**Mid clamp for framed solar modules, with built-in earth bonding**

**Who needs it**
- Roof installers who fix two neighbouring modules to a rail and now run a separate earth wire between them.
- One clamp should do both jobs. It arrives assembled, with no loose pieces on the roof.

**Must fit**
- Module frames 30 to 46 mm high, one version for all. Frames are anodised aluminium with a skin of about 0.015 mm.
- Module gap: 12.7 ±0.3 mm.
- Our bare aluminium rail, open at its ends: slot 22.3 to 22.6 mm, lips turned down to 3.0 to 3.3 mm below the rail top, 28.5 to 29 mm wide inside, floor 27 mm below the top, rounded inner corners.
- Installers' 1/2 in socket, from above, with the driver set to 16 N·m.

**Targets**
- Wind uplift: 2,400 N per clamp without yielding.
- Bonding to UL 2703: at most 0.1 ohm from frame to frame, and 750 A of fault current for 4 s.
- Covers at most 13 mm of each frame's edge.
- Stands at most 16 mm above the frames, to limit shade and snagging.
- At most 100 g, so that a box of 100 stays near 10 kg.
- Outdoors, wet, -40 to 90 °C.

**Business**
- 250,000 a year.
- Factory cost at most US$1.40, assembled.
- Made by a metal hardware shop. There is no labour to turn pieces over, so all holes in a piece are made in one set-up. Assembly is by hand, without fixtures.

The designer's answer:

**What the clamp has to survive**

The driver setting loads the clamp more than the wind does. With a dry thread and a torque factor of 0.2, preload is 16,000 / (0.2 × 7.94) = 10 kN. Uplift adds at most 2.4 kN. I size the wings for all 12.4 kN, although a joint that stays closed passes only part of the uplift to the bolt.

**Decisions**

1. **A bolt from above into a nut in the rail.** The alternative is a fixed stud with a nut on top. To suit a 46 mm frame, the stud must rise about 15 mm above it, so on a 30 mm frame it would stand 31 mm proud against a limit of 16. With a bolt, the spare length goes down into the rail. The head and tight stack stand 13.8 mm above any frame.

2. **One bolt length for all frames: 5/16-18 UNC × 2-1/2 in.** The tight stack under the head is 8.6 mm: two washers (3.3), two layers of cap (0.8) and the wing (4.5).
   - The 63.5 mm bolt therefore ends 24.9 mm below the rail top on a 30 mm frame, 2.1 mm clear of the floor, and 8.9 mm below it on a 46 mm frame.
   - A 2-3/4 in bolt would hit the floor on low frames. A 2-1/4 in bolt would reach only 2.5 mm below the rail top on high ones.
   - The thread is 28.6 mm long. The standard 22.2 mm would end 2.7 mm below the rail top on a 30 mm frame, inside the nut.

3. **A solid aluminium body with two wings.** A folded stainless hat is the cheap alternative. At 10 kN its wing root needs sheet of √(6 × 19,500 / (45 × 205)) = 3.6 mm. Two such walls in a 12.7 mm gap leave 5.5 mm, too narrow for the 7.94 mm bolt. A solid centre 12.7 mm wide sets the gap and takes an 8.4 mm bolt hole.
   - Two ribs, 11 mm deep, run along its underside, because the body also bends lengthwise over the bolt. With the load spread evenly, ribs 2 mm deep would see 5,000 × 7 / 91 = 385 MPa at preload, well past yield.
   - At 11 mm, with all the uplift added, they see 6,200 × 7 / 297 = 146 MPa, against 170 for 6063-T6. On a 30 mm frame they still end 16 mm above the rail.

4. **Wings that carry their load close in.** Each wing is 4.5 mm thick out to 13.5 mm from the middle, then tapers to 3.8 mm at the tip.
   - The cap's flange starts at 7 mm, so the bearing strip is centred at 10.25 mm, 3.9 mm from the root.
   - With all the uplift added, and the load spread evenly along the body, root stress is 6,200 × 3.9 / (45 × 4.5² / 6) = 159 MPa, against 170 for 6063-T6.
   - A wing 3.8 mm thick throughout would reach 180 MPa at preload alone.

5. **Bonding by a thin stainless cap round the wings.** Hard pins pressed into the body would also cut the anodising, but four per clamp means a million pins a year to place. One stamped cap carries all four teeth.
   - Each tooth is a pierced collar, 2.4 mm across and 0.5 mm proud, on the centre of the bearing strip. Two teeth bite each frame.
   - The cap is 35.6 mm wide and covers 11.45 mm of each frame.

6. **The body carries the fault current.** At the bolt hole the cap is only (42.5 − 8.4) × 0.4 = 13.6 mm² of stainless. Alone at 750 A it would heat by some 500 °C a second. The body has about 190 mm² of aluminium, so it stays bare and takes current from one flange to the other. Six shallow grooves under each wing leave narrow crests that press harder on the flange.

7. **A long nut that slides in from the rail's end.** A nut that drops through the slot and turns a quarter is quicker to place, but it can be only about 22 mm long along the rail. At this thickness it would see 5,000 × 11.5 / (13.8 × 8.4² / 6) = 354 MPa. It would have to be over 10 mm thick, and it can turn back while slack. At 33.5 mm long the stress is 193 MPa. That rules out 6063 and is within the 240 of 6061-T6.
   - A 22 mm land runs in the slot and stops the nut turning. Grooves beside it take the rail's lips, and upturned hooks keep the rail from spreading.

8. **Aluminium for body and nut.** Together they weigh about 44 g. In steel they would weigh 127 g, past the limit for the whole clamp.

9. **Plain hardware under the head.** A split washer keeps some pressure when the joint settles. A 19 mm flat washer keeps its sharp end off the 0.4 mm cap. The bolt and both washers are stainless, and nothing is plastic, which suits the wet and the 90 °C.

**Making 250,000 a year**

- **Body and nut:** each is sawn from its own extrusion, drilled in a jig and tumbled. Milling the grooves and wings from bar would add cuts to every piece, which the cost aim can't bear. Extrusion asks for one section throughout, with small corners rounded to 0.5 mm. The nut is drilled, countersunk and tapped from the land side in one set-up. Both stay bare, which saves a finish and keeps them conducting.
- **Cap:** progressive die from 0.4 mm 304 strip, with inside bends of 0.8 mm. It is passivated and never tumbled, which would blunt the teeth.
- **Bought:** hex bolt with the longer thread, 5/16 in split lock washer, 5/16 × 3/4 in flat washer.

**Putting it together by hand**

1. Slide the cap along the body from one end, flanges under the wings, until the holes line up. There is 0.2 mm of play for this.
2. Lay the flat washer on the cap, then the lock washer.
3. Pass the bolt through. It now keeps the cap from sliding off.
4. Screw on the nut, dry, land toward the body.

**Check against the brief**

- **Frames 30 to 46 mm:** met. Full thread engaged is at least 6.8 mm, on the highest frame with the deepest lips. It strips at about 120 mm² × 150 MPa = 18 kN.
- **Gap 12.7 ±0.3 mm:** met as drawn at 12.7; the extruder must hold the tolerance.
- **Rail:** met in width and depth. The 28 mm nut and 22 mm land clear the narrowest rail by 0.5 and 0.3 mm. How the lips seat in the grooves is to be tested on the rail. The radius of its inner corners isn't given; I must ask for it and check the nut against it.
- **1/2 in socket:** met, the head is 12.7 mm across flats.
- **16 N·m:** to be tested. Bolt stress with torsion is estimated at 390 MPa against 448. With the load spread evenly, the ribs beside the hole see 5,000 × 7 / 297 = 118 MPa against 170. A test must show that no set remains.
- **Uplift 2,400 N:** to be tested. The ribs reach 146 of 170 MPa. The wing's 159 of 170 MPa counts on an even load along the body, which the lengthwise bending upsets. With all the uplift added, the nut reaches about 240, its yield, in a sum that overstates it by taking the bolt's pull on the centreline. The bolt would also touch yield if all its tightening torsion remained. The closed joint should spare both, but that isn't shown. Before release, the bolt's share of the uplift and the peak load along the wings must be worked out; any piece that then reaches yield must be made stronger.
- **0.1 ohm, 750 A for 4 s, UL 2703:** to be tested. The teeth are the narrowest point, with 1.4 mm² each.
- **Frame cover 13 mm:** met, 11.45 mm, or 11.9 mm with the cap pushed to one side.
- **Height 16 mm:** met, 13.8 mm.
- **Mass 100 g:** met, 84 g.
- **Outdoors, -40 to 90 °C:** the materials suit the temperatures; corrosion where stainless meets bare aluminium is to be tested.
- **Arrives assembled:** met. The bolt passes through every piece, and the nut is screwed on over its full 8.4 mm.
- **Holes in one set-up, assembly without fixtures:** met. Body and nut have one hole each, made from above, and one die pierces the cap. The four steps above need only hands.
- **Cost US$1.40:** not costed. Sawn extrusions, bare finish, one stamped cap and one bolt for all frames serve it, but the pieces and the assembly must be priced before release.

**Trade-offs I accept**

- Nothing holds the body up while the clamp is slack; the installer lifts it by hand.
- On low frames the slack nut hangs below the slot and can skew. The land's 1.2 mm chamfers lead it back in.
- The thread must stay dry. Anti-seize would raise preload to about 13.4 kN and take the bolt and nut past yield. Each box must therefore carry a dry-only warning.
- The earth path to the rail relies on bare metal, so an anodised rail would need a jumper.

design.py (build123d, millimetres) builds the pieces and their assembly, and ends with product, the parts list, where each made piece names the folder of its shop programs. Its other words: bodies: what moves as one, the first standing still; joins: how the copies of a body hold; joints: a tree, each at 0 in the pose drawn; holds_by: the pair that keeps a setting, or hand, or load; stops: copies that meet at the end of a range; order: each copy with the way it comes from, and how far; show: about six seconds of the product at work; stands: false if it is held, hung or bolted down; mounted: what a wall, door or bench holds; comes_out: pulls right out; part_of: the larger machine; limbs: a latch, tab or flap that bends as part of its piece; carries: the load of its use; yearly: how many are made in a year; spec: the ratings, loads, sizes and flows of such a product; tools: tool points with their payload; tolerances: datums, sizes and fits that matter, by piece.

FILE: design.py
"""Solar module mid clamp with a bonding cap, for frames 30 to 46 mm high."""
from math import atan, degrees

from build123d import *


# Hex bolt 5/16-18 UNC, ASME B18.2.1, fitted dry: 16 N m gives 10 kN
# Spares, and rails with deeper lips, take stock bolts: 2-1/4 in for frames 30 to 37, 2-1/2 for 38 to 43, 2-3/4 above
BOLT_D = 7.94
PITCH = 25.4 / 18
BOLT_L = 63.5           # 2-1/2 in, which fills the nut on a 46 mm frame
THREAD_L = 28.6         # 1-1/8 in: the standard's 7/8 in would run out above a 30 mm frame
TIP_CHAMFER = 0.8
HEAD_AF = 12.7
HEAD_H = 5.2
CROWN_D = 12.3
CROWN_ANGLE = 30
BOLT_HOLE = 8.4         # clearance in cap and body

# Split lock washer 5/16 in regular, ASME B18.21.1
LOCK_ID = 8.1
LOCK_OD = 14.6
LOCK_T = 2
LOCK_RISE = 1.3         # of the free end; tightening presses it flat
LOCK_SPRUNG = 120       # degrees over which it rises
LOCK_SPLIT = 10         # degrees

# Flat washer 5/16 x 3/4 in
WASHER_ID = 8.7
WASHER_OD = 19
WASHER_T = 1.3

EDGE_R = 0.5            # small corners of both extrusions

# Channel nut: the land runs in the rail's slot, the hooks catch under its lips
# It is no strut nut: the maker's own rail has a slot of 22.3 to 22.6 and lips 3 to 3.3 deep that lie in the grooves,
# is 28.5 to 29 wide inside, so that the slack nut stays square, and has its floor 27 under its top
# The rail is mill finish, so that the bare nut earths the clamp; an anodised rail needs a jumper
NUT_L = 33.5
NUT_W = 28
NUT_H = 8.4             # 7.5 of full thread under the countersink
LAND_W = 22
LAND_CHAMFER = 1.2      # leads a skewed nut into the slot
HOOK_DROP = 1.2         # land to the hook's tip, before rounding
GROOVE_DROP = 3.4       # land to the groove's root, before rounding
BELLY_R = 5.5
COUNTERSINK_D = 8.2

# Clamp body: its centre and ribs set the gap between two module frames
# Bare, because fault current crosses it from one flange of the cap to the other
BODY_L = 45
BODY_W = 33
WING_T = 4.5            # from the root to past the teeth, which it backs
WING_TIP_T = 3.8
WING_R = 1.5
MODULE_GAP = 12.7
CENTRE_T = 7.6
RIB_W = 1.8
RIB_H = 11              # keeps the body from yielding lengthwise over the bolt
SERRATIONS = 6          # round grooves between flat crests, clear of each wing's root
SERRATION_PITCH = 0.8
SERRATION_R = 0.2

# Bonding cap: its teeth cut through the anodising of both frames (UL 2703)
CAP_L = 42.5
CAP_W = 35.6
CAP_H = 5.5
CAP_T = 0.4
BEND_R = 0.8
CAP_MOUTH = 14          # between the inturned flanges
TOOTH_HOLE = 2          # each tooth is a pierced collar
TOOTH_H = 0.5
TOOTH_ALONG = 19.5
TOOTH_ACROSS = 20.5

# Each wing bears as far outside the teeth as the flange reaches inside them, so its load lies on the teeth's line
BEARING_EDGE = TOOTH_ACROSS - CAP_MOUTH / 2

# The slack clamp, with the bolt's tip at z = 0
LAND_Z = 11
SLACK = 4               # lock washer to head
LOCK_TURN = 135
NUT_Z = LAND_Z - NUT_H
LOCK_Z = BOLT_L - SLACK - LOCK_RISE - LOCK_T
WASHER_Z = LOCK_Z - WASHER_T
BODY_Z = WASHER_Z - CAP_T


def make_bolt():
    """Origin under the head."""
    with BuildPart() as bolt:
        with BuildSketch():
            RegularPolygon(HEAD_AF / 2, 6, major_radius=False)
        extrude(amount=HEAD_H)
        with BuildSketch(Plane.XY.offset(HEAD_H)):
            Circle(CROWN_D / 2)
        extrude(amount=-HEAD_H, taper=CROWN_ANGLE - 90, mode=Mode.INTERSECT)
        with BuildSketch():
            Circle(BOLT_D / 2)
        extrude(amount=-BOLT_L)
        chamfer(bolt.edges().sort_by(Axis.Z)[0], TIP_CHAMFER)
    return bolt.part


def make_lock_washer():
    """A split ring that lies on z = 0, with one end sprung up."""
    radius = (LOCK_OD + LOCK_ID) / 4
    with BuildPart() as washer:
        with BuildSketch(Plane.XZ) as wire:
            with Locations((radius, LOCK_T / 2)):
                Rectangle((LOCK_OD - LOCK_ID) / 2, LOCK_T)
        revolve(axis=Axis.Z, revolution_arc=360 - LOCK_SPRUNG - LOCK_SPLIT)
        with BuildLine():
            Helix(LOCK_RISE * 360 / LOCK_SPRUNG, LOCK_RISE, radius, center=(0, 0, LOCK_T / 2), lefthand=True)
        sweep(wire.sketch, is_frenet=True)
    return washer.part


def make_flat_washer():
    with BuildPart() as washer:
        with BuildSketch():
            Circle(WASHER_OD / 2)
            Circle(WASHER_ID / 2, mode=Mode.SUBTRACT)
        extrude(amount=WASHER_T)
    return washer.part


def nut_section():
    """Origin in the middle of the underside."""
    land, hook = LAND_W / 2, NUT_W / 2
    with BuildSketch() as section:
        Polygon((0, 0), (hook, 0), (hook, NUT_H - HOOK_DROP), (land, NUT_H - GROOVE_DROP),
                (land, NUT_H), (0, NUT_H), align=None)
        chamfer(section.vertices().group_by(Axis.Y)[-1].sort_by(Axis.X)[-1], LAND_CHAMFER)
        fillet([v for v in section.vertices() if v.X > land / 2 and v.Y > NUT_H / 2], EDGE_R)
        fillet(section.vertices().group_by(Axis.Y)[0].sort_by(Axis.X)[-1], BELLY_R)
        mirror(about=Plane.YZ)
    return section.sketch


def make_channel_nut():
    with BuildPart() as nut:
        with BuildSketch(Plane.YZ):
            add(nut_section())
        extrude(amount=NUT_L / 2, both=True)
        with Locations((0, 0, NUT_H)):
            CounterSinkHole(BOLT_D / 2, COUNTERSINK_D / 2, counter_sink_angle=90)
    return nut.part


def body_section():
    """Origin in the middle of the top."""
    wing, centre, foot = BODY_W / 2, MODULE_GAP / 2, -CENTRE_T - RIB_H
    with BuildSketch() as section:
        Polygon((0, 0), (0, -CENTRE_T), (centre - RIB_W, -CENTRE_T), (centre - RIB_W, foot), (centre, foot),
                (centre, -WING_T), (BEARING_EDGE, -WING_T), (wing, -WING_TIP_T), (wing, 0), align=None)
        fillet([v for v in section.vertices() if v.X > RIB_W and v.Y < -WING_R], EDGE_R)
        fillet(section.vertices().group_by(Axis.X)[-1].sort_by(Axis.Y)[-1], WING_R)
        with Locations([(BEARING_EDGE - (i + 1) * SERRATION_PITCH, -WING_T) for i in range(SERRATIONS)]):
            Circle(SERRATION_R, mode=Mode.SUBTRACT)
        mirror(about=Plane.YZ)
    return section.sketch


def make_clamp_body():
    with BuildPart() as body:
        with BuildSketch(Plane.YZ):
            add(body_section())
        extrude(amount=BODY_L / 2, both=True)
        Hole(BOLT_HOLE / 2)
    return body.part


def make_bonding_cap():
    """Origin under the top, where it lies on the body."""
    underside = CAP_T - CAP_H
    with BuildPart() as cap:
        with BuildSketch(Plane.YZ):
            with Locations((0, underside + CAP_H / 2)):
                RectangleRounded(CAP_W, CAP_H, BEND_R + CAP_T)
                RectangleRounded(CAP_W - 2 * CAP_T, CAP_H - 2 * CAP_T, BEND_R, mode=Mode.SUBTRACT)
            with Locations((0, underside)):
                Rectangle(CAP_MOUTH, CAP_H, mode=Mode.SUBTRACT)
        extrude(amount=CAP_L / 2, both=True)
        Hole(BOLT_HOLE / 2)
        with Locations((0, 0, underside)), GridLocations(TOOTH_ALONG, TOOTH_ACROSS, 2, 2):
            Cylinder((TOOTH_HOLE + CAP_T) / 2, TOOTH_H, align=(Align.CENTER, Align.CENTER, Align.MAX))
            Hole(TOOTH_HOLE / 2, TOOTH_H + CAP_T)
    return cap.part


if __name__ == "__main__":
    assembly = Compound(children=[
        Location((0, 0, NUT_Z)) * make_channel_nut(),  # Channel nut-1
        Location((0, 0, BOLT_L)) * make_bolt(),  # Bolt-1
        Location((0, 0, LOCK_Z), (0, 0, LOCK_TURN)) * make_lock_washer(),  # Lock washer-1
        Location((0, 0, WASHER_Z)) * make_flat_washer(),  # Flat washer-1
        Location((0, 0, BODY_Z)) * make_bonding_cap(),  # Bonding cap-1
        Location((0, 0, BODY_Z)) * make_clamp_body(),  # Clamp body-1
    ])

UP, DOWN = [0, 0, 1], [0, 0, -1]
TURN = 360 / PITCH                          # degrees of the bolt a millimetre
DROP = BODY_Z - CENTRE_T - RIB_H - LAND_Z   # until the ribs lie on the nut

# The flanges have just the play to slide on; the frames press them against the wings, and they spring back
FLANGES = {"front flange": -1, "back flange": 1}
FLANGE_ROOT = CAP_W / 2 - CAP_T - BEND_R
FLANGE_GAP = CAP_H - 2 * CAP_T - WING_T
FLANGE_FLEX = degrees(atan(FLANGE_GAP / (FLANGE_ROOT - CAP_MOUTH / 2)))

# Running down on the lowest frame: the teeth sit on it, the head meets the lock washer, the flanges close on the wings
FRAME_H = 30
SEAT = LAND_Z + FRAME_H + TOOTH_H + CAP_H - WASHER_Z
TOUCH = (SEAT - SLACK) * TURN
SNUG = TOUCH - FLANGE_GAP * TURN
SWIVEL = 90                                 # the module gap runs across the rail

product = {
    "name": "Solar module mid clamp",
    "yearly": 250000,
    "part_of": "solar mounting rail",
    "stands": False,
    "mounted": ["Channel nut-1"],  # it slides along the rail until the bolt is tight
    "pieces": {
        "Channel nut": {"folder": "channel_nut", "material": "aluminium 6061-T6", "finish": "aluminium",
                        "threads": [{"male": False, "d": BOLT_D, "pitch": PITCH, "from": [0, 0, NUT_H], "to": [0, 0, 0]}]},
        "Clamp body": {"folder": "clamp_body", "material": "aluminium 6063-T6", "finish": "aluminium"},
        "Bonding cap": {"folder": "bonding_cap", "material": "stainless steel 304", "finish": "stainless steel"},
        "Bolt": {"bought": "hex bolt 5/16-18 UNC x 2-1/2 in, threaded 1-1/8 in, stainless ASTM F593C",
                 "material": "stainless steel 304", "finish": "stainless steel", "grams": 28,
                 "threads": [{"male": True, "d": BOLT_D, "pitch": PITCH,
                              "from": [0, 0, THREAD_L - BOLT_L], "to": [0, 0, -BOLT_L]}]},
        "Lock washer": {"bought": "split spring lock washer 5/16 in regular, ASME B18.21.1, stainless",
                        "material": "stainless spring steel 301", "finish": "stainless steel", "grams": 1.8},
        "Flat washer": {"bought": "flat washer 5/16 x 3/4 in, stainless",
                        "material": "stainless steel 304", "finish": "stainless steel", "grams": 2.3},
    },
    # both washers can also turn and lift by themselves on the shank
    "bodies": {"nut": ["Channel nut-1"], "bolt": ["Bolt-1"],
               "clamp": ["Clamp body-1", "Bonding cap-1", "Flat washer-1", "Lock washer-1"]},
    # slack, these lie on each other, captive on the bolt; tight, the bolt clamps them
    "joins": [["Bonding cap-1", "Clamp body-1", "rests"], ["Flat washer-1", "Bonding cap-1", "rests"],
              ["Lock washer-1", "Flat washer-1", "rests"]],
    "joints": [
        # from the thread's run-out until the tip leaves the nut; in use the frames stop it
        {"name": "tighten", "type": "screw", "on": "nut", "moves": "bolt", "at": [0, 0, LAND_Z], "axis": UP,
         "pitch": PITCH, "range": [(LAND_Z - THREAD_L) * TURN, LAND_Z * TURN + 360], "comes_out": True},
        # loose on the shank, so it falls to the nut; in use the module frames carry it and stop it turning
        # the bolt draws it LOCK_RISE past the upper stop as the lock washer flattens
        {"name": "clamp", "type": "turn-slide", "on": "bolt", "moves": "clamp", "at": [0, 0, BODY_Z], "axis": UP,
         "range": [-DROP, SLACK], "holds_by": "posed"},
    ],
    # the cap's walls and the edges of its top give too, so that each flange ends flat
    "limbs": [{"name": name, "of": "Bonding cap-1", "range": [0, FLANGE_FLEX],
               "at": [0, side * FLANGE_ROOT, WASHER_Z - CAP_H + CAP_T / 2], "axis": [-side, 0, 0],
               "box": [[-CAP_L, min(0, side * FLANGE_ROOT), -2 * CAP_H], [CAP_L, max(0, side * FLANGE_ROOT), -WING_T]]}
              for name, side in FLANGES.items()],
    "stops": [{"joint": "clamp.slide", "at": SLACK, "between": ["Lock washer-1", "Bolt-1"]},
              {"joint": "clamp.slide", "at": -DROP, "between": ["Clamp body-1", "Channel nut-1"]},
              *[{"joint": name, "at": FLANGE_FLEX, "between": [name, "Clamp body-1"]} for name in FLANGES]],
    "order": [
        {"put": ["Clamp body-1"]},
        {"put": ["Bonding cap-1"], "from": [1, 0, 0], "travel": 50},
        {"put": ["Flat washer-1"], "from": UP, "travel": 10},
        {"put": ["Lock washer-1"], "from": UP, "travel": 10},
        {"put": ["Bolt-1"], "from": UP, "travel": 70},
        {"put": ["Channel nut-1"], "from": DOWN, "travel": 15},  # screwed on, dry
    ],
    "show": [
        {"move": {"clamp.slide": SEAT, "clamp.turn": SWIVEL}, "seconds": 1.2},
        {"move": {"tighten": TOUCH, "clamp.slide": SLACK, "clamp.turn": SWIVEL - TOUCH}, "seconds": 4.2, "steady": True},
        {"move": {"tighten": SNUG, "clamp.turn": SWIVEL - SNUG, **dict.fromkeys(FLANGES, FLANGE_FLEX)}, "seconds": 0.6},
    ],
    "tolerances": {  # these two faces set the flanges' play
        "Clamp body": {"datums": [[0, TOOTH_ACROSS / 2, 0]],
                       "features": [{"at": [0, CAP_MOUTH / 2, -WING_T], "place": 0.1}]},
        "Bonding cap": {"datums": [[0, TOOTH_ACROSS / 2, 0]],
                        "features": [{"at": [0, TOOTH_ACROSS / 2, -WING_T - FLANGE_GAP], "place": 0.1}]},
    },
    "carries": [{"on": ["Clamp body-1"], "newtons": 2400, "way": UP}],  # wind uplift, which enters through both flanges
    "spec": {
        "mates": [["Channel nut-1", "bare rail, slot 22.5"], ["Clamp body-1", "module gap 12.7"],
                  ["Bonding cap-1", "module frame top"], ["Bolt-1", "hexagon 1/2 in"]],
        "swap": {"pull": UP, "grip": "Bolt-1", "release": "tighten", "live": False, "tools": True},
        "size": [BODY_L, CAP_W, BOLT_L + HEAD_H], "grams": 84,
        "volts": 1000, "amps": 30, "ka": 0.75, "watts_lost": 0,  # the array that it earths; no current in service
        "use": "outdoor", "celsius": [-40, 90],
        "loads": [{"joint": "tighten", "newton_metres": 16}],
    },
}
